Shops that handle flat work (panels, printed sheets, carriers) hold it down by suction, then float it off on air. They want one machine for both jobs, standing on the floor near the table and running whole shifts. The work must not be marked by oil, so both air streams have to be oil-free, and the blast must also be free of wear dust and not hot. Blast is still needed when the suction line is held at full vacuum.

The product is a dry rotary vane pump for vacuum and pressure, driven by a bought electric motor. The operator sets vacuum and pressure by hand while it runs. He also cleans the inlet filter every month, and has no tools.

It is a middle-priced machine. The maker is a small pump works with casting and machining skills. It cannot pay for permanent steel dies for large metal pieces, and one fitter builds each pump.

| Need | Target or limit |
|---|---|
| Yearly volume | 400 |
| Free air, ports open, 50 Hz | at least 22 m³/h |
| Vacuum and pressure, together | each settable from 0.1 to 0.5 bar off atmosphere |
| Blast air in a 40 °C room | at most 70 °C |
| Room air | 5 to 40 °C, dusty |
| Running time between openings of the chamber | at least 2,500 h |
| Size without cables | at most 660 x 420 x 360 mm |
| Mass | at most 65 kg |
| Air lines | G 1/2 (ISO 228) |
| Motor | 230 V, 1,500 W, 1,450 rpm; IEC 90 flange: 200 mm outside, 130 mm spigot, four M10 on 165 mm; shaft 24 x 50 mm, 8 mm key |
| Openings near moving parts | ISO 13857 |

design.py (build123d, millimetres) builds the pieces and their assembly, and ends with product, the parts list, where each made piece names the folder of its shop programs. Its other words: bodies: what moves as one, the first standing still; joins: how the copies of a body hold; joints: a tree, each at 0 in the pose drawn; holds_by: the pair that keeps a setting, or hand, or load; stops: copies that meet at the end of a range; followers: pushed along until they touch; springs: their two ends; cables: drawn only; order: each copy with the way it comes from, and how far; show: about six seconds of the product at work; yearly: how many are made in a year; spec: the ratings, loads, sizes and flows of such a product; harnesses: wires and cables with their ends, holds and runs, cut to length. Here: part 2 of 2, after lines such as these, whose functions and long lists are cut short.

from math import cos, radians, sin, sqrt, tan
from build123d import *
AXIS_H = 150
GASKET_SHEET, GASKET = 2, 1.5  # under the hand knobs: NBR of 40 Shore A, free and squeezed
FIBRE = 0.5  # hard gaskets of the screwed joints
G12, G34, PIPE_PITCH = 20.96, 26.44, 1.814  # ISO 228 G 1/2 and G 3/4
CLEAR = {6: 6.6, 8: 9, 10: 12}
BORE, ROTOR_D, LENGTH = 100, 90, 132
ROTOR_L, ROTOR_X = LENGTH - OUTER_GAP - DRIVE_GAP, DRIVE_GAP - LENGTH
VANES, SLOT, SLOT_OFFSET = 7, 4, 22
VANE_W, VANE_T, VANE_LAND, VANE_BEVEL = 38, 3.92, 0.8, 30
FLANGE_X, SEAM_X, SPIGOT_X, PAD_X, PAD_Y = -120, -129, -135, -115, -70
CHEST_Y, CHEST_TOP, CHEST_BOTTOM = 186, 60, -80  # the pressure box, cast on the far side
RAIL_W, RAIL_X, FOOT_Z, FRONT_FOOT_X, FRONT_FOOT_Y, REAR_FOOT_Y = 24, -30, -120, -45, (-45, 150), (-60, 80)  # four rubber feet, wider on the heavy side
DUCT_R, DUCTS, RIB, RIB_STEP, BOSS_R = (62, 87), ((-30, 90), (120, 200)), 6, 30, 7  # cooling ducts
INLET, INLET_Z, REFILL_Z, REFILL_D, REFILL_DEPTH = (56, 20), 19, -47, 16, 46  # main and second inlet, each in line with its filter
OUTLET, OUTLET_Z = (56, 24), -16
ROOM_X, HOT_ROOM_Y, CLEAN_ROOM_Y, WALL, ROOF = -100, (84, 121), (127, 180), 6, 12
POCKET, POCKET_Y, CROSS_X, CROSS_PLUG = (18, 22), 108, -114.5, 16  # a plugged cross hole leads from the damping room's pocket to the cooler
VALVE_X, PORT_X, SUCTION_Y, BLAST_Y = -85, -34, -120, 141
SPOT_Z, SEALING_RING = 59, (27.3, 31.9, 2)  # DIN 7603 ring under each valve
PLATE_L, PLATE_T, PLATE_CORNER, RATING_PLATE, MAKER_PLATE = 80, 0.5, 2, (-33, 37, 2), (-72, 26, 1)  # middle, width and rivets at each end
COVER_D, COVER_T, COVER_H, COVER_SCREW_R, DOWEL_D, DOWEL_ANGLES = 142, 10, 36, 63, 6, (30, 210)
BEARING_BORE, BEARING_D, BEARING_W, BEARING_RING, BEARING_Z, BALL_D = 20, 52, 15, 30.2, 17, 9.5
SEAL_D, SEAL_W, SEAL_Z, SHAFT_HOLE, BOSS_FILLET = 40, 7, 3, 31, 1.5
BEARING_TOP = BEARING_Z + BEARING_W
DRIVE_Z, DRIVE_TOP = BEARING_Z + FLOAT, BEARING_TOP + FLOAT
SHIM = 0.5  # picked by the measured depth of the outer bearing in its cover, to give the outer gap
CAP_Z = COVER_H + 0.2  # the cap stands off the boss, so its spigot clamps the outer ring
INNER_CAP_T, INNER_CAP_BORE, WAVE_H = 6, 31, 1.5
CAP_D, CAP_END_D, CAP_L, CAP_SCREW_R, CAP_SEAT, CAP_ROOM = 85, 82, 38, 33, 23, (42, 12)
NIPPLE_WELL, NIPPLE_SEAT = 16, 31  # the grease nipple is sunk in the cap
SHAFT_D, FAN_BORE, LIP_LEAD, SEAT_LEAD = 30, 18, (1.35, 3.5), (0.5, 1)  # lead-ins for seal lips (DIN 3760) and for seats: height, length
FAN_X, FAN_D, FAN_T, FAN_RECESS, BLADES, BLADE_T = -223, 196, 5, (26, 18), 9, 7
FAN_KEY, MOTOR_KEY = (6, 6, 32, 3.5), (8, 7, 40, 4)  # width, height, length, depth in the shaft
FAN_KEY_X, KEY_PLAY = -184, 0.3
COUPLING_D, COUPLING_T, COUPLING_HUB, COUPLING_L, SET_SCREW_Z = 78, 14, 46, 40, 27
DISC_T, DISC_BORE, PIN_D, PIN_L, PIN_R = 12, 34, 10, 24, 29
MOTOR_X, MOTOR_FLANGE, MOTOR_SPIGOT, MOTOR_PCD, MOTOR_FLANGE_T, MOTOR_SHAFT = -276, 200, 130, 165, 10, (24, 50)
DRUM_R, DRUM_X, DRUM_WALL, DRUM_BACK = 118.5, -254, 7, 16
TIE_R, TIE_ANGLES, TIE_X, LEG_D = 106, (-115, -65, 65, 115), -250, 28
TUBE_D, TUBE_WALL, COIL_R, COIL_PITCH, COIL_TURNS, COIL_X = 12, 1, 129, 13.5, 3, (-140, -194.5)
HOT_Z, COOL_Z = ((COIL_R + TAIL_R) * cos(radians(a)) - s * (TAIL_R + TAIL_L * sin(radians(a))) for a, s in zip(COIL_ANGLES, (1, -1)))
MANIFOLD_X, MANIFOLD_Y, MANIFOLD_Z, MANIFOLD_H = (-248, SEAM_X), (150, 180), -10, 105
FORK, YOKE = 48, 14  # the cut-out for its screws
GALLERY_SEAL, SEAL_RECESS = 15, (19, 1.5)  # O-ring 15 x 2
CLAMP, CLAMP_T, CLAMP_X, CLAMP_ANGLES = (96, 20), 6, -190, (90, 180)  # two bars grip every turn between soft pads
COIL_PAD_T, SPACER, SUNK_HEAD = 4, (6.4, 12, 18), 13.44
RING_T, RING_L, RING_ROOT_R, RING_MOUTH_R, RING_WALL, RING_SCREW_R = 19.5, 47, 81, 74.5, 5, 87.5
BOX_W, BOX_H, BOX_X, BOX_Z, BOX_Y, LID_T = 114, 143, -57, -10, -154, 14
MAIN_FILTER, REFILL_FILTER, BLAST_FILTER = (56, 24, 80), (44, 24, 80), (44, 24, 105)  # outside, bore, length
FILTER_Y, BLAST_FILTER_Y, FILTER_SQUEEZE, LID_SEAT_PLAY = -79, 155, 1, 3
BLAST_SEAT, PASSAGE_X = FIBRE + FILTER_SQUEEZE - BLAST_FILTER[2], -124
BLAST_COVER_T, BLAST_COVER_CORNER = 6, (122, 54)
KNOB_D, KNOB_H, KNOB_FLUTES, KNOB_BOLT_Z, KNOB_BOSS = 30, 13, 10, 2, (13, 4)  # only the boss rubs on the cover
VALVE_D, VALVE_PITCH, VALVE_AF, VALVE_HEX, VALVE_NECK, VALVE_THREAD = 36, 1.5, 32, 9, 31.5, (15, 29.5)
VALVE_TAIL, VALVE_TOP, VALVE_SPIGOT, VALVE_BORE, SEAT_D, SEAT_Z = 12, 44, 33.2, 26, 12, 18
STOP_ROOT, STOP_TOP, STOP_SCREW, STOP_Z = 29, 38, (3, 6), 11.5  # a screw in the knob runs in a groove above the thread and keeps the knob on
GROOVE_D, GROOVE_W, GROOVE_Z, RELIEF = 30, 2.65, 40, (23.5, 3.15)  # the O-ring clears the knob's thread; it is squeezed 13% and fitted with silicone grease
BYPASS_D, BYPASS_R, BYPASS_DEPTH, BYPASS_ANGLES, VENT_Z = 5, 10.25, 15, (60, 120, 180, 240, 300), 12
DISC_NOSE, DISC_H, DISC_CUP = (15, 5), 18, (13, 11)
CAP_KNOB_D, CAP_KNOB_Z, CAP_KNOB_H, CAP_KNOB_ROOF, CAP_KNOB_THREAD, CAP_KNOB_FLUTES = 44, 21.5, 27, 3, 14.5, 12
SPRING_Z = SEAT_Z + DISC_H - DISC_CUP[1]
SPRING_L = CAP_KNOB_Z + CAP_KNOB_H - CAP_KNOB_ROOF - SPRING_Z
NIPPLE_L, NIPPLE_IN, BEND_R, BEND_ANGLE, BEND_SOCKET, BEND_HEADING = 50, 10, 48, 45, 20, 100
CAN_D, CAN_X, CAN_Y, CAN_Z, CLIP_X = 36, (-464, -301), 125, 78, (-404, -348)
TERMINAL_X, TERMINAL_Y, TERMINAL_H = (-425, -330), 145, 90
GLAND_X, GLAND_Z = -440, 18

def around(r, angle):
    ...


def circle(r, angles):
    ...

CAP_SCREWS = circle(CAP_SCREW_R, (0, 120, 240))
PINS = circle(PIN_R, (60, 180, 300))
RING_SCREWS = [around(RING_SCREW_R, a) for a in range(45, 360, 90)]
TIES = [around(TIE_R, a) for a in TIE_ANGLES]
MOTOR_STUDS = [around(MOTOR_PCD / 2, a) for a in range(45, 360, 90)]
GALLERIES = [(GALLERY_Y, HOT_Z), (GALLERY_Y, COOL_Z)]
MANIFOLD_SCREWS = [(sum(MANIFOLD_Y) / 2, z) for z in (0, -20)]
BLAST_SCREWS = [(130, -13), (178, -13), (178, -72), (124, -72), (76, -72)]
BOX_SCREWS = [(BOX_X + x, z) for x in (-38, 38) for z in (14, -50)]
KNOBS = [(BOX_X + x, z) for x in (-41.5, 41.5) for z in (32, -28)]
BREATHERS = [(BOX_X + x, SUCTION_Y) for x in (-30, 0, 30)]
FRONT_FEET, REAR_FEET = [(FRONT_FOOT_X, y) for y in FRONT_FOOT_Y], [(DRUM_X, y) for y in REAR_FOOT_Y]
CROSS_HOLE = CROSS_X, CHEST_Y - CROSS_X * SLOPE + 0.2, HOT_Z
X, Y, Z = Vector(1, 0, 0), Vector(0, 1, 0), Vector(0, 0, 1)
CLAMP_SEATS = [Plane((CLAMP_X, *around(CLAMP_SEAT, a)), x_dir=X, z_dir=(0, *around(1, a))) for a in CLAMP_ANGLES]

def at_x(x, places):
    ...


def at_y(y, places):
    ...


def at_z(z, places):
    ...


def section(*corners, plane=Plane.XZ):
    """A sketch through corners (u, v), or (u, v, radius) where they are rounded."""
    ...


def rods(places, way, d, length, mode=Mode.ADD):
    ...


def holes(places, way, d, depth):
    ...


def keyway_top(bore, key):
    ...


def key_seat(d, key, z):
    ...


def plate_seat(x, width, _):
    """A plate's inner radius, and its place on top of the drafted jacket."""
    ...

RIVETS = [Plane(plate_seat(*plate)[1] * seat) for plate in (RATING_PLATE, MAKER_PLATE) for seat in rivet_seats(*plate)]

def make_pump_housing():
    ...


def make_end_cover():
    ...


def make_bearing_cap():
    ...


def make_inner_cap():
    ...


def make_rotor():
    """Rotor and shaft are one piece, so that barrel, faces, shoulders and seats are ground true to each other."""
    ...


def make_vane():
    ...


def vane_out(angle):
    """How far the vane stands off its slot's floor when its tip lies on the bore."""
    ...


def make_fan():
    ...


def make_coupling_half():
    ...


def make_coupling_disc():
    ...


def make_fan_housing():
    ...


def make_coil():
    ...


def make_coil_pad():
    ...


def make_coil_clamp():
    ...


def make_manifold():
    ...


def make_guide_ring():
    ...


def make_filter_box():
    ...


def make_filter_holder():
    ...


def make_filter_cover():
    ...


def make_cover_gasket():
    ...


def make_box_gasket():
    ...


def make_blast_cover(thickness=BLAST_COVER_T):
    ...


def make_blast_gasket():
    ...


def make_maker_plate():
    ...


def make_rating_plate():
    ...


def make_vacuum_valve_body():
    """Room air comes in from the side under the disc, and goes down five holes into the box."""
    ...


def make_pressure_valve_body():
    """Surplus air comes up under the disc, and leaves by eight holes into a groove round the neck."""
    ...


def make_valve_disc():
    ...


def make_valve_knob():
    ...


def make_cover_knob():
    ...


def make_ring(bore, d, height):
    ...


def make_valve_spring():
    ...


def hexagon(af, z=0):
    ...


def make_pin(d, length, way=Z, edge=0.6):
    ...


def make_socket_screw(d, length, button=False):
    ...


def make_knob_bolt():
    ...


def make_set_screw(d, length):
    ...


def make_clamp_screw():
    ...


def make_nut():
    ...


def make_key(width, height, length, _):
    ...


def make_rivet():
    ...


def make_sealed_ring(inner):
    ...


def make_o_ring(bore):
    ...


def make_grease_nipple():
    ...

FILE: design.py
def make_foot():
    with BuildPart() as foot:
        add(make_pin(30, AXIS_H + FOOT_Z, -Z))
        rods([(0, 0, 0)], Z, 8, 12)
        holes([(0, 0, -AXIS_H - FOOT_Z)], Z, 8, 8)  # to bolt the pump down
    return foot.part


def make_cartridge(d, bore, length):
    """Pleated paper in a perforated sleeve, between two rubber end rings."""
    with BuildPart() as cartridge:
        rods([(0, 0, 0)], Z, d - 2, length)
        rods([(0, 0, 0), (0, 0, length - 5)], Z, d, 5)
        Hole(bore / 2)
    return cartridge.part


def make_nipple():
    return make_ring(16, G12, NIPPLE_L)


BEND_END = Pos(BEND_R, 0, BEND_SOCKET) * Rot(0, BEND_ANGLE, 0) * Pos(-BEND_R, 0, BEND_SOCKET)


def make_bend():
    with BuildPart() as socket:
        revolve(section((G12 / 2, 0), (14.8, 0, 1.5), (14.8, 4, 1.5), (13.5, 5), (14, 18, 3), (10.5, BEND_SOCKET), (8, BEND_SOCKET), (8, 15), (G12 / 2, 15)))
    with BuildPart() as bend:
        with BuildSketch(Plane.XY.offset(BEND_SOCKET)):
            Circle(10.5)
            Circle(8, mode=Mode.SUBTRACT)
        revolve(axis=Axis((BEND_R, 0, BEND_SOCKET), Y), revolution_arc=BEND_ANGLE)
        add([socket.part, BEND_END * Rot(180, 0, 0) * socket.part])
    return bend.part


def make_plug():
    with BuildPart() as plug:
        revolve(section((0, 0), (8.5, 0), (8.5, -10), (G12 / 2, -10), (G12 / 2, 0), (12.3, 0), (12.3, 5, 1), (0, 5)))
        extrude(hexagon(10, 5), -3, mode=Mode.SUBTRACT)
    return plug.part


def make_port_cap():
    ribs = [p for z in range(0, 10, 2) for p in ((12, z), (12.8, z + 1))]
    with BuildPart() as cap:
        revolve(section((G12 / 2, 0), *ribs, (12, 10), (12.5, 15), (15.5, 15), (15.5, 17.5, 1), (0, 17.5), (0, 15), (G12 / 2, 15)))
        extrude(hexagon(25, 17.5), 5.5)
    return cap.part


def make_motor():
    """IEC 90 foot and flange motor, in pump sizes."""
    fins_x, cowl_x, end_x, shell_r, fin_r, cowl_r, rod_r = -340, -464, -519, 76, 89, 92, 84
    corners = [around(rod_r, a) for a in range(45, 360, 90)]
    with BuildPart() as fin:
        extrude(section((fins_x, shell_r - 2), (fins_x, shell_r + 1), (fins_x - 17, fin_r, 8), (cowl_x - 4, fin_r), (cowl_x - 4, shell_r - 2)), 1.2, both=True)
    with BuildPart() as motor:
        back = MOTOR_X - MOTOR_FLANGE_T
        revolve(section((MOTOR_X - 40, 0), (MOTOR_X - 40, 15), (MOTOR_X - 2, 15), (MOTOR_X - 2, 58), (MOTOR_X + 3.5, 58), (MOTOR_X + 3.5, MOTOR_SPIGOT / 2 - 0.02),
                        (MOTOR_X, MOTOR_SPIGOT / 2 - 0.02), (MOTOR_X, MOTOR_FLANGE / 2), (back, MOTOR_FLANGE / 2, 2), (back, 62, 4), (back - 20, 62, 4),
                        (back - 30, shell_r + 3, 5), (fins_x + 2, shell_r + 3, 2), (fins_x + 2, shell_r), (cowl_x - 4, shell_r), (cowl_x - 4, cowl_r - 1.5),
                        (cowl_x, cowl_r - 1.5), (cowl_x, cowl_r), (end_x, cowl_r, 22), (end_x, 0)), Axis.X)
        add([Rot(7.5 * k + 3.75, 0, 0) * fin.part for k in range(48) if k % 12 not in (5, 6)])
        rods(at_x(cowl_x - 4, corners), X, 6, 160)  # tie rods, their lugs and nuts
        rods(at_x(fins_x + 4, [around(rod_r - 3, a) for a in range(45, 360, 90)]), X, 22, 20)
        for y, z in corners:
            extrude(Plane((fins_x + 24, y, z), z_dir=X) * hexagon(11), 6)
            rods([(cowl_x - 13, y, z)], (0, y, z), 7, cowl_r - rod_r + 2.5)  # cowl screws
        with BuildSketch(Plane.YZ.offset(end_x)):  # grille
            with Locations([p for p in GridLocations(14, 14, 9, 9).local_locations if 10 < p.position.length < 60]):
                Rectangle(10, 10)
        extrude(amount=3, mode=Mode.SUBTRACT)
        for s in (-1, 1):  # feet, with holes 140 x 125 apart
            extrude(section((s * 48, -90), (s * 88, -90), (s * 88, -81, 2), (s * 62, -43), (s * 48, -50), plane=Plane.YZ.offset(-472)), 152, dir=X)
            with BuildSketch(Plane.XY.offset(-80)), Locations([(MOTOR_X - 56 - x, s * 82) for x in (0, 125)]):
                RectangleRounded(19, 44, 9)
            extrude(amount=30, mode=Mode.SUBTRACT)
            holes([(MOTOR_X - 56 - x, s * 70, -90) for x in (0, 125)], Z, 10, 10)
        with BuildSketch(Plane.XZ.offset(-TERMINAL_Y)), Locations((sum(TERMINAL_X) / 2, 0)):
            RectangleRounded(TERMINAL_X[1] - TERMINAL_X[0], TERMINAL_H, 8)
        extrude(amount=TERMINAL_Y - 58)
        rods(at_x(TERMINAL_X[0], [(CAN_Y, z) for z in (-GLAND_Z, GLAND_Z)]), -X, 19, TERMINAL_X[0] - GLAND_X)  # cable glands
        holes(at_x(MOTOR_X, MOTOR_STUDS), -X, CLEAR[10], MOTOR_FLANGE_T)
    return motor.part


def make_motor_shaft():
    d, length = MOTOR_SHAFT
    with BuildPart() as shaft:
        rods([(0, 0, 0)], Z, d - 0.02, length)
        rods([(0, 0, 0)], -Z, 29.9, 39.9)
        add(key_seat(d, MOTOR_KEY, length / 2) * make_key(MOTOR_KEY[0] - 0.02, *MOTOR_KEY[1:]))
    return shaft.part


def make_capacitor():
    length = CAN_X[1] - CAN_X[0]
    with BuildPart() as can:
        revolve(section((0, 0), (CAN_D / 2 + 1, 0, 3), (CAN_D / 2 + 1, 40), (CAN_D / 2, 42), (CAN_D / 2, length, 1.5), (0, length)))
    return can.part


def make_capacitor_clip():
    """A band on a saddle, drawn tight by a domed lock."""
    r = CAN_D / 2
    with BuildPart() as clip:
        with BuildSketch(Plane.YZ):
            Circle(r + 1)
            Rectangle(12, CAN_Z - TERMINAL_H / 2, align=(Align.CENTER, Align.MAX))
        extrude(amount=2.5, both=True)
        revolve(section((0, r - 4), (12, r - 4), (12, r + 3), (10, r + 12, 4), (4.5, r + 13), (4.5, r + 17, 3), (0, r + 17)))
        holes([(-20, 0, 0)], X, CAN_D, 40)
    return clip.part


PUMP = Pos(0, 0, AXIS_H)


def place(point, way, x_dir=None):
    """Where a piece stands whose z points that way; along the shaft its x points up."""
    return PUMP * Location(Plane(point, x_dir=x_dir or (Z if Vector(way).X else X), z_dir=way))


def world(x, y=0, z=0):
    return [x, y, z + AXIS_H]


ENDS = [place((0, 0, 0), X), place((-LENGTH, 0, 0), -X)]
ROTOR = place((ROTOR_X, 0, 0), X)
FAN = place((FAN_X, 0, 0), X)
HALF = place((MOTOR_X + COUPLING_L, 0, 0), -X)
CLAMPS = [place((BEARING_TOP, 0, 0), X), place((FAN_X + FAN_RECESS[1], 0, 0), -X)]
COIL_CLAMPS = [PUMP * Location(seat) for seat in CLAMP_SEATS]
VALVES = [place((VALVE_X, y, SPOT_Z), Z, Y) for y in (SUCTION_Y, BLAST_Y)]
HOLDERS = [place((BOX_X, FILTER_Y, INLET_Z), -Y), place((BOX_X, FILTER_Y, REFILL_Z), -Y), place((BLAST_SEAT, BLAST_FILTER_Y, COOL_Z), X)]
KNOB_Y = BOX_Y - GASKET - LID_T - KNOB_BOSS[1]
PORT_TOP = SPOT_Z + NIPPLE_L - 2 * NIPPLE_IN
BEND = place((PORT_X, SUCTION_Y, PORT_TOP), Z) * Rot(0, 0, BEND_HEADING)
SQUEEZED = Pos(0, 0, (GASKET - GASKET_SHEET) / 2)
VANE_ANGLES = [360 * k / VANES for k in range(VANES)]

if __name__ == "__main__":
    cover, vane, coil, knob, pin = make_end_cover(), make_vane(), make_coil(), make_cover_knob(), make_pin(PIN_D, PIN_L, edge=1)
    inner_ring, outer_ring = make_ring(BEARING_BORE, BEARING_RING, BEARING_W), make_ring(BEARING_RING + 0.1, BEARING_D, BEARING_W)
    assembly = Compound(children=[
        PUMP * make_pump_housing(),  # Pump housing-1
        place(CROSS_HOLE, Y) * make_set_screw(CROSS_PLUG, 8),  # Screw plug-1
        *[end * cover for end in ENDS],  # End cover
        *[end * Pos(x, y, COVER_T) * make_socket_screw(6, 20) for end in ENDS for x, y in circle(COVER_SCREW_R, range(0, 360, 60))],  # Cover screw
        *[end * Pos(x, y, -10) * make_pin(DOWEL_D, 18) for end in ENDS for x, y in circle(COVER_SCREW_R, DOWEL_ANGLES)],  # Dowel
        *[end * Pos(0, 0, SEAL_Z) * make_ring(SHAFT_D - 0.1, SEAL_D, SEAL_W) for end in ENDS],  # Shaft seal
        ENDS[0] * Pos(0, 0, BEARING_Z - SHIM) * make_ring(BEARING_BORE + 0.1, 28, SHIM),  # Shim-1
        ENDS[0] * Pos(0, 0, BEARING_Z) * inner_ring,  # Bearing inner ring-1
        ENDS[0] * Pos(0, 0, BEARING_Z) * outer_ring,  # Bearing outer ring-1
        ENDS[1] * Pos(0, 0, DRIVE_Z) * make_sealed_ring(inner=True),  # Sealed bearing inner ring-1
        ENDS[1] * Pos(0, 0, DRIVE_Z) * make_sealed_ring(inner=False),  # Sealed bearing outer ring-1
        ENDS[0] * Pos(0, 0, CAP_Z) * make_bearing_cap(),  # Bearing cap-1
        *[ENDS[0] * Pos(x, y, CAP_Z + CAP_SEAT) * make_socket_screw(6, 35) for x, y in CAP_SCREWS],  # Cap screw
        ENDS[0] * Pos(0, 0, CAP_Z + NIPPLE_SEAT) * make_grease_nipple(),  # Grease nipple-1
        ENDS[1] * Pos(0, 0, DRIVE_TOP) * make_ring(42, 51, WAVE_H),  # Wave washer-1
        ENDS[1] * Pos(0, 0, COVER_H) * make_inner_cap(),  # Inner cap-1
        *[ENDS[1] * Pos(x, y, COVER_H + INNER_CAP_T) * make_socket_screw(6, 16) for x, y in CAP_SCREWS],  # Inner cap screw
        ENDS[0] * key_seat(FAN_BORE, FAN_KEY, FAN_KEY_X) * make_key(*FAN_KEY),  # Fan key-1
        ENDS[0] * make_rotor(),  # Rotor-1
        *[ROTOR * Rot(0, 0, a) * Pos(vane_out(a), -SLOT_OFFSET, 0) * vane for a in VANE_ANGLES],  # Vane
        *[p * make_ring(8.4, 24, 2) for p in CLAMPS],  # Shaft washer
        *[p * Pos(0, 0, 2) * make_ring(8.7, 13.5, 2.5) for p in CLAMPS],  # Lock washer
        *[p * Pos(0, 0, 4.5) * make_socket_screw(8, 16) for p in CLAMPS],  # Shaft screw
        FAN * make_fan(),  # Fan-1
        *[FAN * Pos(-x, y, COUPLING_T - PIN_L) * pin for x, y in PINS],  # Coupling pin
        *[HALF * Pos(x, y, COUPLING_T - PIN_L) * pin for x, y in PINS],  # Coupling pin
        FAN * Pos(0, 0, -DISC_T) * make_coupling_disc(),  # Coupling disc-1
        HALF * make_coupling_half(),  # Coupling half-1
        HALF * Pos(keyway_top(MOTOR_SHAFT[0], MOTOR_KEY) - KEY_PLAY + 8, 0, SET_SCREW_Z) * Rot(0, 90, 0) * make_set_screw(6, 8),  # Set screw-1
        PUMP * make_fan_housing(),  # Fan housing-1
        *[place(p, -X) * make_socket_screw(8, 130) for p in at_x(TIE_X, TIES)],  # Tie screw
        PUMP * make_motor(),  # Motor-1
        place((MOTOR_X, 0, 0), X) * make_motor_shaft(),  # Motor shaft-1
        place((CAN_X[0], CAN_Y, CAN_Z), X) * make_capacitor(),  # Capacitor-1
        *[place((x, CAN_Y, CAN_Z), Z) * make_capacitor_clip() for x in CLIP_X],  # Capacitor clip
        *[place(p, -X) * make_pin(10, 38, -Z) for p in at_x(MOTOR_X + DRUM_BACK - 38, MOTOR_STUDS)],  # Motor stud
        *[place(p, -X) * make_ring(10.5, 20, 2) for p in at_x(MOTOR_X - MOTOR_FLANGE_T, MOTOR_STUDS)],  # Motor washer
        *[place(p, -X) * make_nut() for p in at_x(MOTOR_X - MOTOR_FLANGE_T - 2, MOTOR_STUDS)],  # Motor nut
        *[PUMP * Pos(x, 0, 0) * coil for x in COIL_X],  # Cooling coil
        *[p * Pos(0, 0, z) * make_coil_pad() for p in COIL_CLAMPS for z in (0, SPACER[2] - COIL_PAD_T)],  # Coil pad
        *[p * make_ring(*SPACER) for p in COIL_CLAMPS],  # Clamp spacer
        *[p * Pos(0, 0, SPACER[2]) * make_coil_clamp() for p in COIL_CLAMPS],  # Coil clamp
        *[p * Pos(0, 0, SPACER[2] + CLAMP_T) * make_clamp_screw() for p in COIL_CLAMPS],  # Clamp screw
        PUMP * make_manifold(),  # Manifold-1
        *[place(p, X) * make_o_ring(GALLERY_SEAL) for p in at_x(SEAM_X - SEAL_RECESS[1] / 2, GALLERIES)],  # Manifold O-ring
        *[place(p, -X) * make_socket_screw(8, 30) for p in at_x(MANIFOLD_X[1] - YOKE, MANIFOLD_SCREWS)],  # Manifold screw
        ENDS[0] * make_guide_ring(),  # Guide ring-1
        *[place(p, X) * make_socket_screw(6, 30) for p in at_x(RING_T, RING_SCREWS)],  # Ring screw
        place((0, PAD_Y, 0), -Y) * make_box_gasket(),  # Box gasket-1
        PUMP * make_filter_box(),  # Filter box-1
        *[p * make_filter_holder() for p in HOLDERS],  # Filter holder
        *[place(p, -Y) * make_socket_screw(6, 18) for p in at_y(FILTER_Y, BOX_SCREWS)],  # Box screw
        place((BOX_X, FILTER_Y + FILTER_SQUEEZE / 2, INLET_Z), -Y) * make_cartridge(*MAIN_FILTER),  # Main filter-1
        place((BOX_X, FILTER_Y + FILTER_SQUEEZE / 2, REFILL_Z), -Y) * make_cartridge(*REFILL_FILTER),  # Second filter-1
        place((0, BOX_Y, 0), -Y) * SQUEEZED * make_cover_gasket(),  # Cover gasket-1
        PUMP * make_filter_cover(),  # Filter cover-1
        *[place(p, -Y) * knob for p in at_y(KNOB_Y, KNOBS)],  # Cover knob
        *[place(p, -Y) * make_knob_bolt() for p in at_y(KNOB_Y - KNOB_BOLT_Z, KNOBS)],  # Knob bolt
        place((FIBRE + FILTER_SQUEEZE / 2, BLAST_FILTER_Y, COOL_Z), -X) * make_cartridge(*BLAST_FILTER),  # Blast filter-1
        place((0, 0, 0), X, Y) * make_blast_gasket(),  # Blast gasket-1
        place((FIBRE, 0, 0), X, Y) * make_blast_cover(),  # Blast cover-1
        *[place(p, X) * make_socket_screw(6, 16, button=True) for p in at_x(FIBRE + BLAST_COVER_T, BLAST_SCREWS)],  # Blast cover screw
        *[p * Pos(0, 0, -SEALING_RING[2]) * make_ring(*SEALING_RING) for p in VALVES],  # Valve sealing ring
        VALVES[0] * make_vacuum_valve_body(),  # Vacuum valve body-1
        VALVES[1] * make_pressure_valve_body(),  # Pressure valve body-1
        *[p * Pos(0, 0, SEAT_Z) * make_valve_disc() for p in VALVES],  # Valve disc
        *[p * Pos(0, 0, SPRING_Z) * make_valve_spring() for p in VALVES],  # Valve spring
        *[p * Pos(0, 0, GROOVE_Z + GROOVE_W / 2) * make_o_ring(GROOVE_D) for p in VALVES],  # Valve O-ring
        *[p * Pos(0, 0, CAP_KNOB_Z) * make_valve_knob() for p in VALVES],  # Valve knob
        *[p * Pos(STOP_ROOT / 2 + 0.5 + STOP_SCREW[1], 0, CAP_KNOB_Z + STOP_Z) * Rot(0, 90, 0) * make_set_screw(*STOP_SCREW) for p in VALVES],  # Knob stop screw
        *[place((PORT_X, y, SPOT_Z - NIPPLE_IN), Z) * make_nipple() for y in (SUCTION_Y, BLAST_Y)],  # Port nipple
        BEND * make_bend(),  # Port bend-1
        BEND * BEND_END * make_plug(),  # Port plug-1
        place((PORT_X, BLAST_Y, PORT_TOP), Z) * make_port_cap(),  # Port cap-1
        PUMP * plate_seat(*RATING_PLATE)[1] * make_rating_plate(),  # Rating plate-1
        PUMP * plate_seat(*MAKER_PLATE)[1] * make_maker_plate(),  # Maker plate-1
        *[PUMP * Location(p) * make_rivet() for p in RIVETS],  # Plate rivet
        *[place(p, Z) * make_foot() for p in at_z(FOOT_Z, FRONT_FEET + REAR_FEET)],  # Rubber foot
    ])


def made(name, material, finish, **more):
    return {name: {"folder": name.lower().replace(" ", "_"), "material": material, "finish": finish, **more}}


def bought(name, what, **more):
    return {name: {"bought": what, **more}}


def thread(male, d, pitch, start, end):
    start, end = ([0, 0, p] if isinstance(p, (int, float)) else list(p) for p in (start, end))
    return {"male": male, "d": d, "pitch": pitch, "from": start, "to": end}


def copies(name, last, first=1):
    return [f"{name}-{k}" for k in range(first, last + 1)]


def put(what, way, travel):
    return {"put": [what] if isinstance(what, str) else what, "from": list(way), "travel": travel}


BLUE, GREY = "#454e70 paint", "#5c5c52 plastic"
IRON, ALLOY, BAR, SHEET, RUBBER = "cast iron", "aluminium A356", "aluminium 6061-T6", "aluminium 5052-H32", "rubber NBR"
GASKET_BOARD = "pressboard"
SEALED_BEARING = "ball bearing 6304-2RS C3, 20 x 52 x 15, FKM seals, greased for life to 150 C"
MOTOR = "capacitor motor IEC 90L B35, 4 poles, 230 V 1500 W, with thermal cut-out, key, glands and run capacitor"
VALVE_THREADS = [thread(True, G34, PIPE_PITCH, -RELIEF[1], -VALVE_TAIL), thread(True, VALVE_D, VALVE_PITCH, *VALVE_THREAD)]
KNOB_THREADS = [thread(False, VALVE_D, VALVE_PITCH, 0, CAP_KNOB_THREAD)]
KNOB_TURN = 360 * (CAP_KNOB_Z + CAP_KNOB_H - CAP_KNOB_ROOF - VALVE_TOP) / VALVE_PITCH
KNOB_BACK = 360 * (STOP_TOP - CAP_KNOB_Z - STOP_Z - STOP_SCREW[0] / 2) / VALVE_PITCH
DISC_LIFT = SPRING_L - DISC_CUP[1]
SIDES = [(1, "vacuum", SUCTION_Y), (2, "pressure", BLAST_Y)]

product = {
    "name": "Dry rotary vane pressure and vacuum pump, 25 m3/h",
    "yearly": 400,
    "pieces": {
        **made("Pump housing", IRON, BLUE, threads=[thread(False, G34, PIPE_PITCH, (VALVE_X, BLAST_Y, SPOT_Z), (VALVE_X, BLAST_Y, CHEST_TOP - ROOF))]),
        **made("End cover", IRON, BLUE),
        **made("Bearing cap", BAR, BLUE),
        **made("Inner cap", BAR, "aluminium"),
        **made("Rotor", "ductile iron GJS-600", "cast iron"),
        **made("Vane", "graphite", "graphite"),
        **made("Fan", ALLOY, "aluminium"),
        **made("Coupling half", BAR, "aluminium"),
        **made("Coupling disc", RUBBER, "black rubber"),
        **made("Fan housing", ALLOY, BLUE, threads=[thread(False, 10, 1.5, (MOTOR_X, *p), (MOTOR_X + DRUM_BACK, *p)) for p in MOTOR_STUDS]),
        **made("Cooling coil", "aluminium 6061-T4", "aluminium"),
        **made("Coil pad", "silicone", "black rubber"),
        **made("Coil clamp", "mild steel S235", BLUE),
        **made("Manifold", BAR, BLUE),
        **made("Guide ring", ALLOY, BLUE),
        **made("Filter box", ALLOY, BLUE, threads=[thread(False, G34, PIPE_PITCH, (VALVE_X, SUCTION_Y, SPOT_Z), (VALVE_X, SUCTION_Y, CHEST_TOP - ROOF))]),
        **made("Filter cover", ALLOY, BLUE),
        **made("Filter holder", BAR, "aluminium"),
        **made("Box gasket", GASKET_BOARD, "black"),
        **made("Cover gasket", RUBBER, "black rubber"),
        **made("Cover knob", "bakelite", GREY),
        **made("Blast cover", "mild steel S235", BLUE),
        **made("Blast gasket", GASKET_BOARD, "black"),
        **made("Vacuum valve body", BAR, "#262b3d paint", threads=VALVE_THREADS),
        **made("Pressure valve body", BAR, "#262b3d paint", threads=VALVE_THREADS),
        **made("Valve disc", "brass C360", "brass"),
        **made("Valve spring", "stainless steel 304", "stainless steel"),
        **made("Valve knob", "PA6-GF30", GREY, threads=KNOB_THREADS),
        **made("Rating plate", SHEET, "aluminium"),
        **made("Maker plate", SHEET, "aluminium"),
        **bought("Motor", MOTOR, finish=BLUE, grams=16000),
        **bought("Motor shaft", MOTOR, finish="steel", grams=400),
        **bought("Capacitor", MOTOR, finish="aluminium", grams=200),
        **bought("Capacitor clip", MOTOR, finish="#555a63 paint", grams=25),
        **bought("Bearing inner ring", "BEARING 6304"),
        **bought("Bearing outer ring", "BEARING 6304"),
        **bought("Sealed bearing inner ring", SEALED_BEARING, material="steel", finish="steel"),
        **bought("Sealed bearing outer ring", SEALED_BEARING, material="steel", finish="steel"),
        **bought("Shaft seal", "radial shaft seal DIN 3760 30 x 40 x 7 FKM", material="rubber FKM", finish="black rubber"),
        **bought("Wave washer", "wave washer for bearings 51 x 42 x 0.5, free 3.5 high", material="spring steel", finish="blackened steel"),
        **bought("Shim", "precision shim ring 20 x 28 x 0.5, sold in steps of 0.02", material="steel", finish="steel"),
        **bought("Fan key", "parallel key DIN 6885 A 6 x 6 x 32", material="steel C45", finish="steel"),
        **bought("Shaft washer", "large washer ISO 7093 8.4 x 24 x 2", material="steel", finish="zinc steel"),
        **bought("Lock washer", "wedge-locking washer pair DIN 25201 M8, 8.7 x 13.5 x 2.5", material="steel", finish="zinc steel"),
        **bought("Shaft screw", "ISO4762 M8x16"),
        **bought("Cover screw", "ISO4762 M6x20"),
        **bought("Cap screw", "ISO4762 M6x35", finish="blackened steel"),
        **bought("Inner cap screw", "ISO4762 M6x16"),
        **bought("Ring screw", "ISO4762 M6x30", finish=BLUE),
        **bought("Box screw", "ISO4762 M6x18"),
        **bought("Tie screw", "ISO4762 M8x130"),
        **bought("Manifold screw", "ISO4762 M8x30"),
        **bought("Blast cover screw", "ISO7380 M6x16", finish=BLUE),
        **bought("Knob bolt", "ISO4017 M6x35"),
        **bought("Set screw", "ISO4026 M6x8"),
        **bought("Knob stop screw", "ISO4026 M3x6"),
        **bought("Clamp screw", "ISO10642 M6x35"),
        **bought("Clamp spacer", "spacer sleeve 6.4 x 12 x 18", material="steel", finish="zinc steel"),
        **bought("Screw plug", "screw plug DIN 906 M16 x 1.5, coated with sealant", material="steel", finish="zinc steel", threads=[thread(True, CROSS_PLUG, 1.5, 0, -8)]),
        **bought("Motor stud", "ROD M10x38"),
        **bought("Motor washer", "ISO7089 M10"),
        **bought("Motor nut", "ISO4032 M10"),
        **bought("Dowel", "ISO2338 6x18"),
        **bought("Coupling pin", "grooved pin ISO 8745 10 x 24, grooved over half its length", material="steel", finish="steel"),
        **bought("Valve O-ring", "ORING 30x2", material=RUBBER),
        **bought("Manifold O-ring", "ORING 15x2", material="rubber FKM"),
        **bought("Valve sealing ring", "sealing ring DIN 7603 A 27 x 32 x 2", material="aluminium 1050", finish="aluminium"),
        **bought("Plate rivet", "grooved drive stud ISO 8746 2 x 4", material="steel", finish="zinc steel"),
        **bought("Grease nipple", "grease nipple DIN 71412 A M6", material="steel", finish="steel", threads=[thread(True, 6, 1, 0, -5.5)]),
        **bought("Rubber foot", "rubber buffer 30 x 30 type B, stud M8 x 12 and female M8", material="rubber NR", finish="black rubber",
                 threads=[thread(True, 8, 1.25, 0, 12), thread(False, 8, 1.25, -AXIS_H - FOOT_Z, 8 - AXIS_H - FOOT_Z)]),
        **bought("Main filter", "pleated paper filter cartridge 56 x 24 x 80", material="paper with rubber ends", finish="#d9c58f paint", grams=45),
        **bought("Second filter", "pleated paper filter cartridge 44 x 24 x 80", material="paper with rubber ends", finish="#d9c58f paint", grams=30),
        **bought("Blast filter", "pleated paper filter cartridge 44 x 24 x 105", material="paper with rubber ends", finish="#d9c58f paint", grams=38),
        **bought("Port nipple", "barrel nipple EN 10241 1/2 x 50", material="steel", finish="#55574f paint",
                 threads=[thread(True, G12, PIPE_PITCH, 15, 0), thread(True, G12, PIPE_PITCH, NIPPLE_L - 15, NIPPLE_L)]),
        **bought("Port bend", "malleable iron long bend EN 10242, 45 degrees, 1/2 female", material="cast iron", finish="#686a5c paint",
                 threads=[thread(False, G12, PIPE_PITCH, 0, 15), thread(False, G12, PIPE_PITCH, BEND_END.position, (BEND_END * Pos(0, 0, -15)).position)]),
        **bought("Port plug", "threaded transit plug G 1/2", material="HDPE", finish="white plastic", threads=[thread(True, G12, PIPE_PITCH, 0, -10)]),
        **bought("Port cap", "threaded transit cap G 1/2", material="HDPE", finish="white plastic", threads=[thread(False, G12, PIPE_PITCH, 0, 15)]),
    },
    "bodies": {
        "frame": ["Pump housing-1"],
        # The rubber disc gives a little, but both halves of the coupling turn as one body
        "rotor": ["Rotor-1", "Shim-1", "Fan key-1", "Fan-1", "Coupling disc-1", "Coupling half-1", "Set screw-1", "Motor shaft-1",
                  *copies("Coupling pin", 6), "Bearing inner ring-1", "Sealed bearing inner ring-1", *copies("Shaft washer", 2), *copies("Lock washer", 2), *copies("Shaft screw", 2)],
        **{f"vane {k}": [f"Vane-{k}"] for k in range(1, VANES + 1)},
        **{f"{side} knob": [f"Valve knob-{k}", f"Knob stop screw-{k}"] for k, side, _ in SIDES},
        **{f"{side} disc": [f"Valve disc-{k}"] for k, side, _ in SIDES},
    },
    "joins": [
        *[[c, "Rotor-1", "press"] for c in ("Bearing inner ring-1", "Sealed bearing inner ring-1")],
        *[[f"Filter holder-{k}", c, "press"] for k, c in enumerate(("Filter box-1", "Filter box-1", "Pump housing-1"), 1)],
        *[[f"Shaft seal-{k}", f"End cover-{k}", "press"] for k in (1, 2)],
        *[[c, "Pump housing-1", "press"] for c in copies("Dowel", 4) + copies("Plate rivet", len(RIVETS))],
        *[[f"Coupling pin-{k}", c, "press"] for k in range(1, 7) for c in ("Fan-1" if k <= 3 else "Coupling half-1", "Coupling disc-1")],
        *[[c, "Manifold-1", "braze"] for c in copies("Cooling coil", 2)],
        *[[f"Cover knob-{k}", f"Knob bolt-{k}", "overmould"] for k in range(1, 5)],
    ],
    "joints": [
        {"name": "rotor", "type": "hinge", "on": "frame", "moves": "rotor", "at": world(0), "axis": X},
        *[{"name": f"vane {k}", "type": "slide", "on": "rotor", "moves": f"vane {k}", "at": (ROTOR * Rot(0, 0, a) * Pos(VANE_W / 2, -SLOT_OFFSET, ROTOR_L / 2)).position,
           "axis": [0, *around(1, -a)], "range": [-vane_out(a), max(map(vane_out, range(360))) - vane_out(a) + 0.1]} for k, a in enumerate(VANE_ANGLES, 1)],
        *[{"name": f"{side} setting", "type": "screw", "on": "frame", "moves": f"{side} knob", "at": world(VALVE_X, y, SPOT_Z + CAP_KNOB_Z), "axis": Z,
           "pitch": VALVE_PITCH, "range": [-KNOB_TURN, KNOB_BACK], "holds_by": [f"Valve O-ring-{k}", f"Valve knob-{k}"]} for k, side, y in SIDES],
        *[{"name": f"{side} relief", "type": "slide", "on": "frame", "moves": f"{side} disc", "at": world(VALVE_X, y, SPOT_Z + SEAT_Z), "axis": Z,
           "range": [0, DISC_LIFT], "holds_by": "load"} for k, side, y in SIDES],
    ],
    "stops": [{"joint": f"{side} {joint}", "at": at, "between": [f"{part}-{k}", other]} for k, side, _ in SIDES for body in [f"{side.title()} valve body-1"]
              for joint, at, part, other in (("setting", -KNOB_TURN, "Valve knob", body), ("setting", KNOB_BACK, "Knob stop screw", body),
                                             ("relief", 0, "Valve disc", body), ("relief", DISC_LIFT, "Valve disc", f"Valve knob-{k}"))],
    # No spring or weight pushes the vanes: rotation throws each against the bore with about 20 N
    "followers": [{"joint": f"vane {k}", "between": [f"Vane-{k}", "Pump housing-1"], "toward": 1} for k in range(1, VANES + 1)],
    "springs": [{"copy": f"Valve spring-{k}", "from": [f"{side} disc", world(VALVE_X, y, SPOT_Z + SPRING_Z)],
                 "to": [f"{side} knob", world(VALVE_X, y, SPOT_Z + SPRING_Z + SPRING_L)]} for k, side, y in SIDES],
    "order": [
        {"group": "cooler", "steps": [{"put": ["Manifold-1"]}, put(copies("Cooling coil", 2), -Y, 30)]},
        {"put": ["Pump housing-1"]},
        put("Screw plug-1", Y, 20), put("Filter holder-3", X, 120), put(copies("Dowel", 2), X, 40), put(copies("Dowel", 4, 3), -X, 40),
        put("End cover-2", -X, 30), put(copies("Cover screw", 12, 7), -X, 40), put("Shaft seal-2", -X, 40),
        put("Rotor-1", X, 230), put(["Sealed bearing inner ring-1", "Sealed bearing outer ring-1"], -X, 90),
        put(copies("Vane", VANES), X, 150), put("End cover-1", X, 50), put(copies("Cover screw", 6), X, 40),
        *[put(what, X, 90) for what in ("Shaft seal-1", "Shim-1", ["Bearing inner ring-1", "Bearing outer ring-1"])],
        *[put(what, X, 60) for what in ("Shaft washer-1", "Lock washer-1", "Shaft screw-1", "Bearing cap-1", copies("Cap screw", 3), "Grease nipple-1")],
        put("Fan key-1", Z, 20),
        *[put(what, -X, 60) for what in ("Wave washer-1", "Inner cap-1", copies("Inner cap screw", 3))],
        {"group": "fan", "steps": [{"put": ["Fan-1"]}, put(copies("Coupling pin", 3), -X, 30)]},
        *[put(what, -X, 150) for what in ("@fan", "Shaft washer-2", "Lock washer-2", "Shaft screw-2", "Coupling disc-1", copies("Manifold O-ring", 2), "@cooler",
                                          copies("Manifold screw", 2), "Fan housing-1", copies("Tie screw", 4), copies("Motor stud", 4))],
        *[step for k, seat in enumerate(CLAMP_SEATS, 1) for step in (put(copies("Coil pad", 2 * k, 2 * k - 1), -X, 140), put(f"Clamp spacer-{k}", seat.z_dir, 70),
                                                                     put(f"Coil clamp-{k}", -X, 140), put(f"Clamp screw-{k}", seat.z_dir, 80))],
        {"group": "motor", "steps": [{"put": ["Motor-1", "Motor shaft-1", "Capacitor-1", *copies("Capacitor clip", 2)]},
                                     {"group": "half", "steps": [{"put": ["Coupling half-1"]}, put(copies("Coupling pin", 6, 4), X, 30)]},
                                     put("@half", X, 60), put("Set screw-1", Z, 20)]},
        put("@motor", -X, 80),
        *[{"put": [f"Motor {part}-{k}"], "path": [[-travel, 0, 0], [0, y / 2, z / 2]]}
          for k, (y, z) in enumerate(MOTOR_STUDS, 1) for part, travel in (("washer", 13), ("nut", 10.5))],
        put(copies("Rubber foot", 4), -Z, 20),
        # Each knob is moulded round its bolt's head, not pushed on
        *[{"group": f"knob {k}", "steps": [{"put": [f"Knob bolt-{k}"]}, put(f"Cover knob-{k}", -Y, 20)]} for k in range(1, 5)],
        {"group": "box", "steps": [{"put": ["Filter box-1"]}, put(copies("Filter holder", 2), -Y, 90)]},
        *[put(what, -Y, 110) for what in ("Box gasket-1", "@box", copies("Box screw", 4), ["Main filter-1", "Second filter-1"],
                                          "Cover gasket-1", "Filter cover-1", *(f"@knob {k}" for k in range(1, 5)))],
        *[put(what, X, 120) for what in ("Blast filter-1", "Blast gasket-1", "Blast cover-1", copies("Blast cover screw", len(BLAST_SCREWS)), "Guide ring-1", copies("Ring screw", 4))],
        put(["Rating plate-1", "Maker plate-1"], Z, 20),
        *[put(f"Plate rivet-{k}", p.z_dir, 10) for k, p in enumerate(RIVETS, 1)],
        *[put(what, Z, 40) for what in (copies("Valve sealing ring", 2), ["Vacuum valve body-1", "Pressure valve body-1"],
                                        *(copies(f"Valve {part}", 2) for part in ("O-ring", "disc", "spring", "knob")), copies("Port nipple", 2), ["Port bend-1", "Port cap-1"])],
        put(copies("Knob stop screw", 2), Y, 10), put("Port plug-1", Plane(BEND * BEND_END).z_dir, 20),
    ],
    "harnesses": [
        {"name": "Capacitor lead",
         "ends": {"can": {"on": "Capacitor-1", "by": "lead", "at": world(CAN_X[0], CAN_Y, CAN_Z), "out": -X},
                  "box": {"on": "Motor-1", "by": "lead", "at": world(GLAND_X, CAN_Y, GLAND_Z), "out": -X}},
         "runs": [["can", 112, "box"]],
         "cables": [{"kind": "2x0.75 cable", "d": 5.6, "from": "can", "to": "box", "cores": [["U1", "1", "1", "brown", 4.5], ["Z1", "2", "2", "blue", 4.5]]}]},
        {"name": "Mains lead",  # to the installer's fuse and motor protection switch with no-volt release
         "ends": {"box": {"on": "Motor-1", "by": "lead", "at": world(GLAND_X, CAN_Y, -GLAND_Z), "out": -X},
                  "mains": {"by": "open", "at": [CAN_X[0] - 30, CAN_Y, 20], "out": Z}},
         "runs": [["box", 148, "mains"]],
         "cables": [{"kind": "3x1.5 cable", "d": 7.1, "from": "mains", "to": "box",
                     "cores": [["L", "1", "1", "brown", 9.5], ["N", "2", "2", "blue", 9.5], ["PE", "3", "3", "green-yellow", 0]]}]},
    ],
    "spec": {
        "volts": 230, "watts": 1500, "rpm": 1450, "mbar": 400, "bar": 0.6, "range_c": [5, 40], "grams": 57000, "size": [596, 375, 319], "meets": ["air"],
        "vacuum": ["Filter box-1", "Filter cover-1", "Pump housing-1"],
        "mates": [["Filter box-1", "G1/2", world(PORT_X, SUCTION_Y, SPOT_Z), Z], ["Pump housing-1", "G1/2", world(PORT_X, BLAST_Y, SPOT_Z), Z],
                  ["Fan housing-1", "PCD 165", world(MOTOR_X), -X]],
        "loads": [{"joint": "rotor", "newton_metres": 9.9}, {"in": "Pump housing-1", "bar": 0.6}, {"in": "Manifold-1", "bar": 0.6}],
        "flows": [
            {"of": "air", "bar": 0.6, "in": world(PORT_X, SUCTION_Y, PORT_TOP), "out": world(BOX_X, -BORE / 2, INLET_Z), "bore": 5},
            {"of": "air", "bar": 0.6, "in": world(-LENGTH / 2, DUCT_R[0], OUTLET_Z), "out": world(PORT_X, BLAST_Y, PORT_TOP), "bore": 5},
            {"of": "air", "bar": 0.1, "in": world(*BREATHERS[1], BOX_Z - BOX_H / 2 + 3), "out": world(BOX_X, -BORE / 2, REFILL_Z), "bore": 5},
            *[{"of": "air", "bar": 0.6, "in": world(VALVE_X, y, SPOT_Z + VENT_Z), "out": world(VALVE_X, y + dy, SPOT_Z + dz),
               "open": {f"{side} relief": 3}, "shut": {f"{side} relief": 0}, "bore": 2}
              for (_, side, y), (dy, dz) in zip(SIDES, ((0, -VALVE_TAIL / 2), (BYPASS_R, VALVE_HEX + GROOVE_W)))],
        ],
    },
    "show": [
        {"move": {"vacuum setting": -KNOB_TURN, "pressure setting": 2 * KNOB_TURN}, "seconds": 1.5},
        {"move": {"rotor": 720}, "seconds": 3, "steady": True},
        {"move": {"rotor": 1080, "vacuum relief": 2, "pressure relief": 2}, "seconds": 1.5, "steady": True},
    ],
}
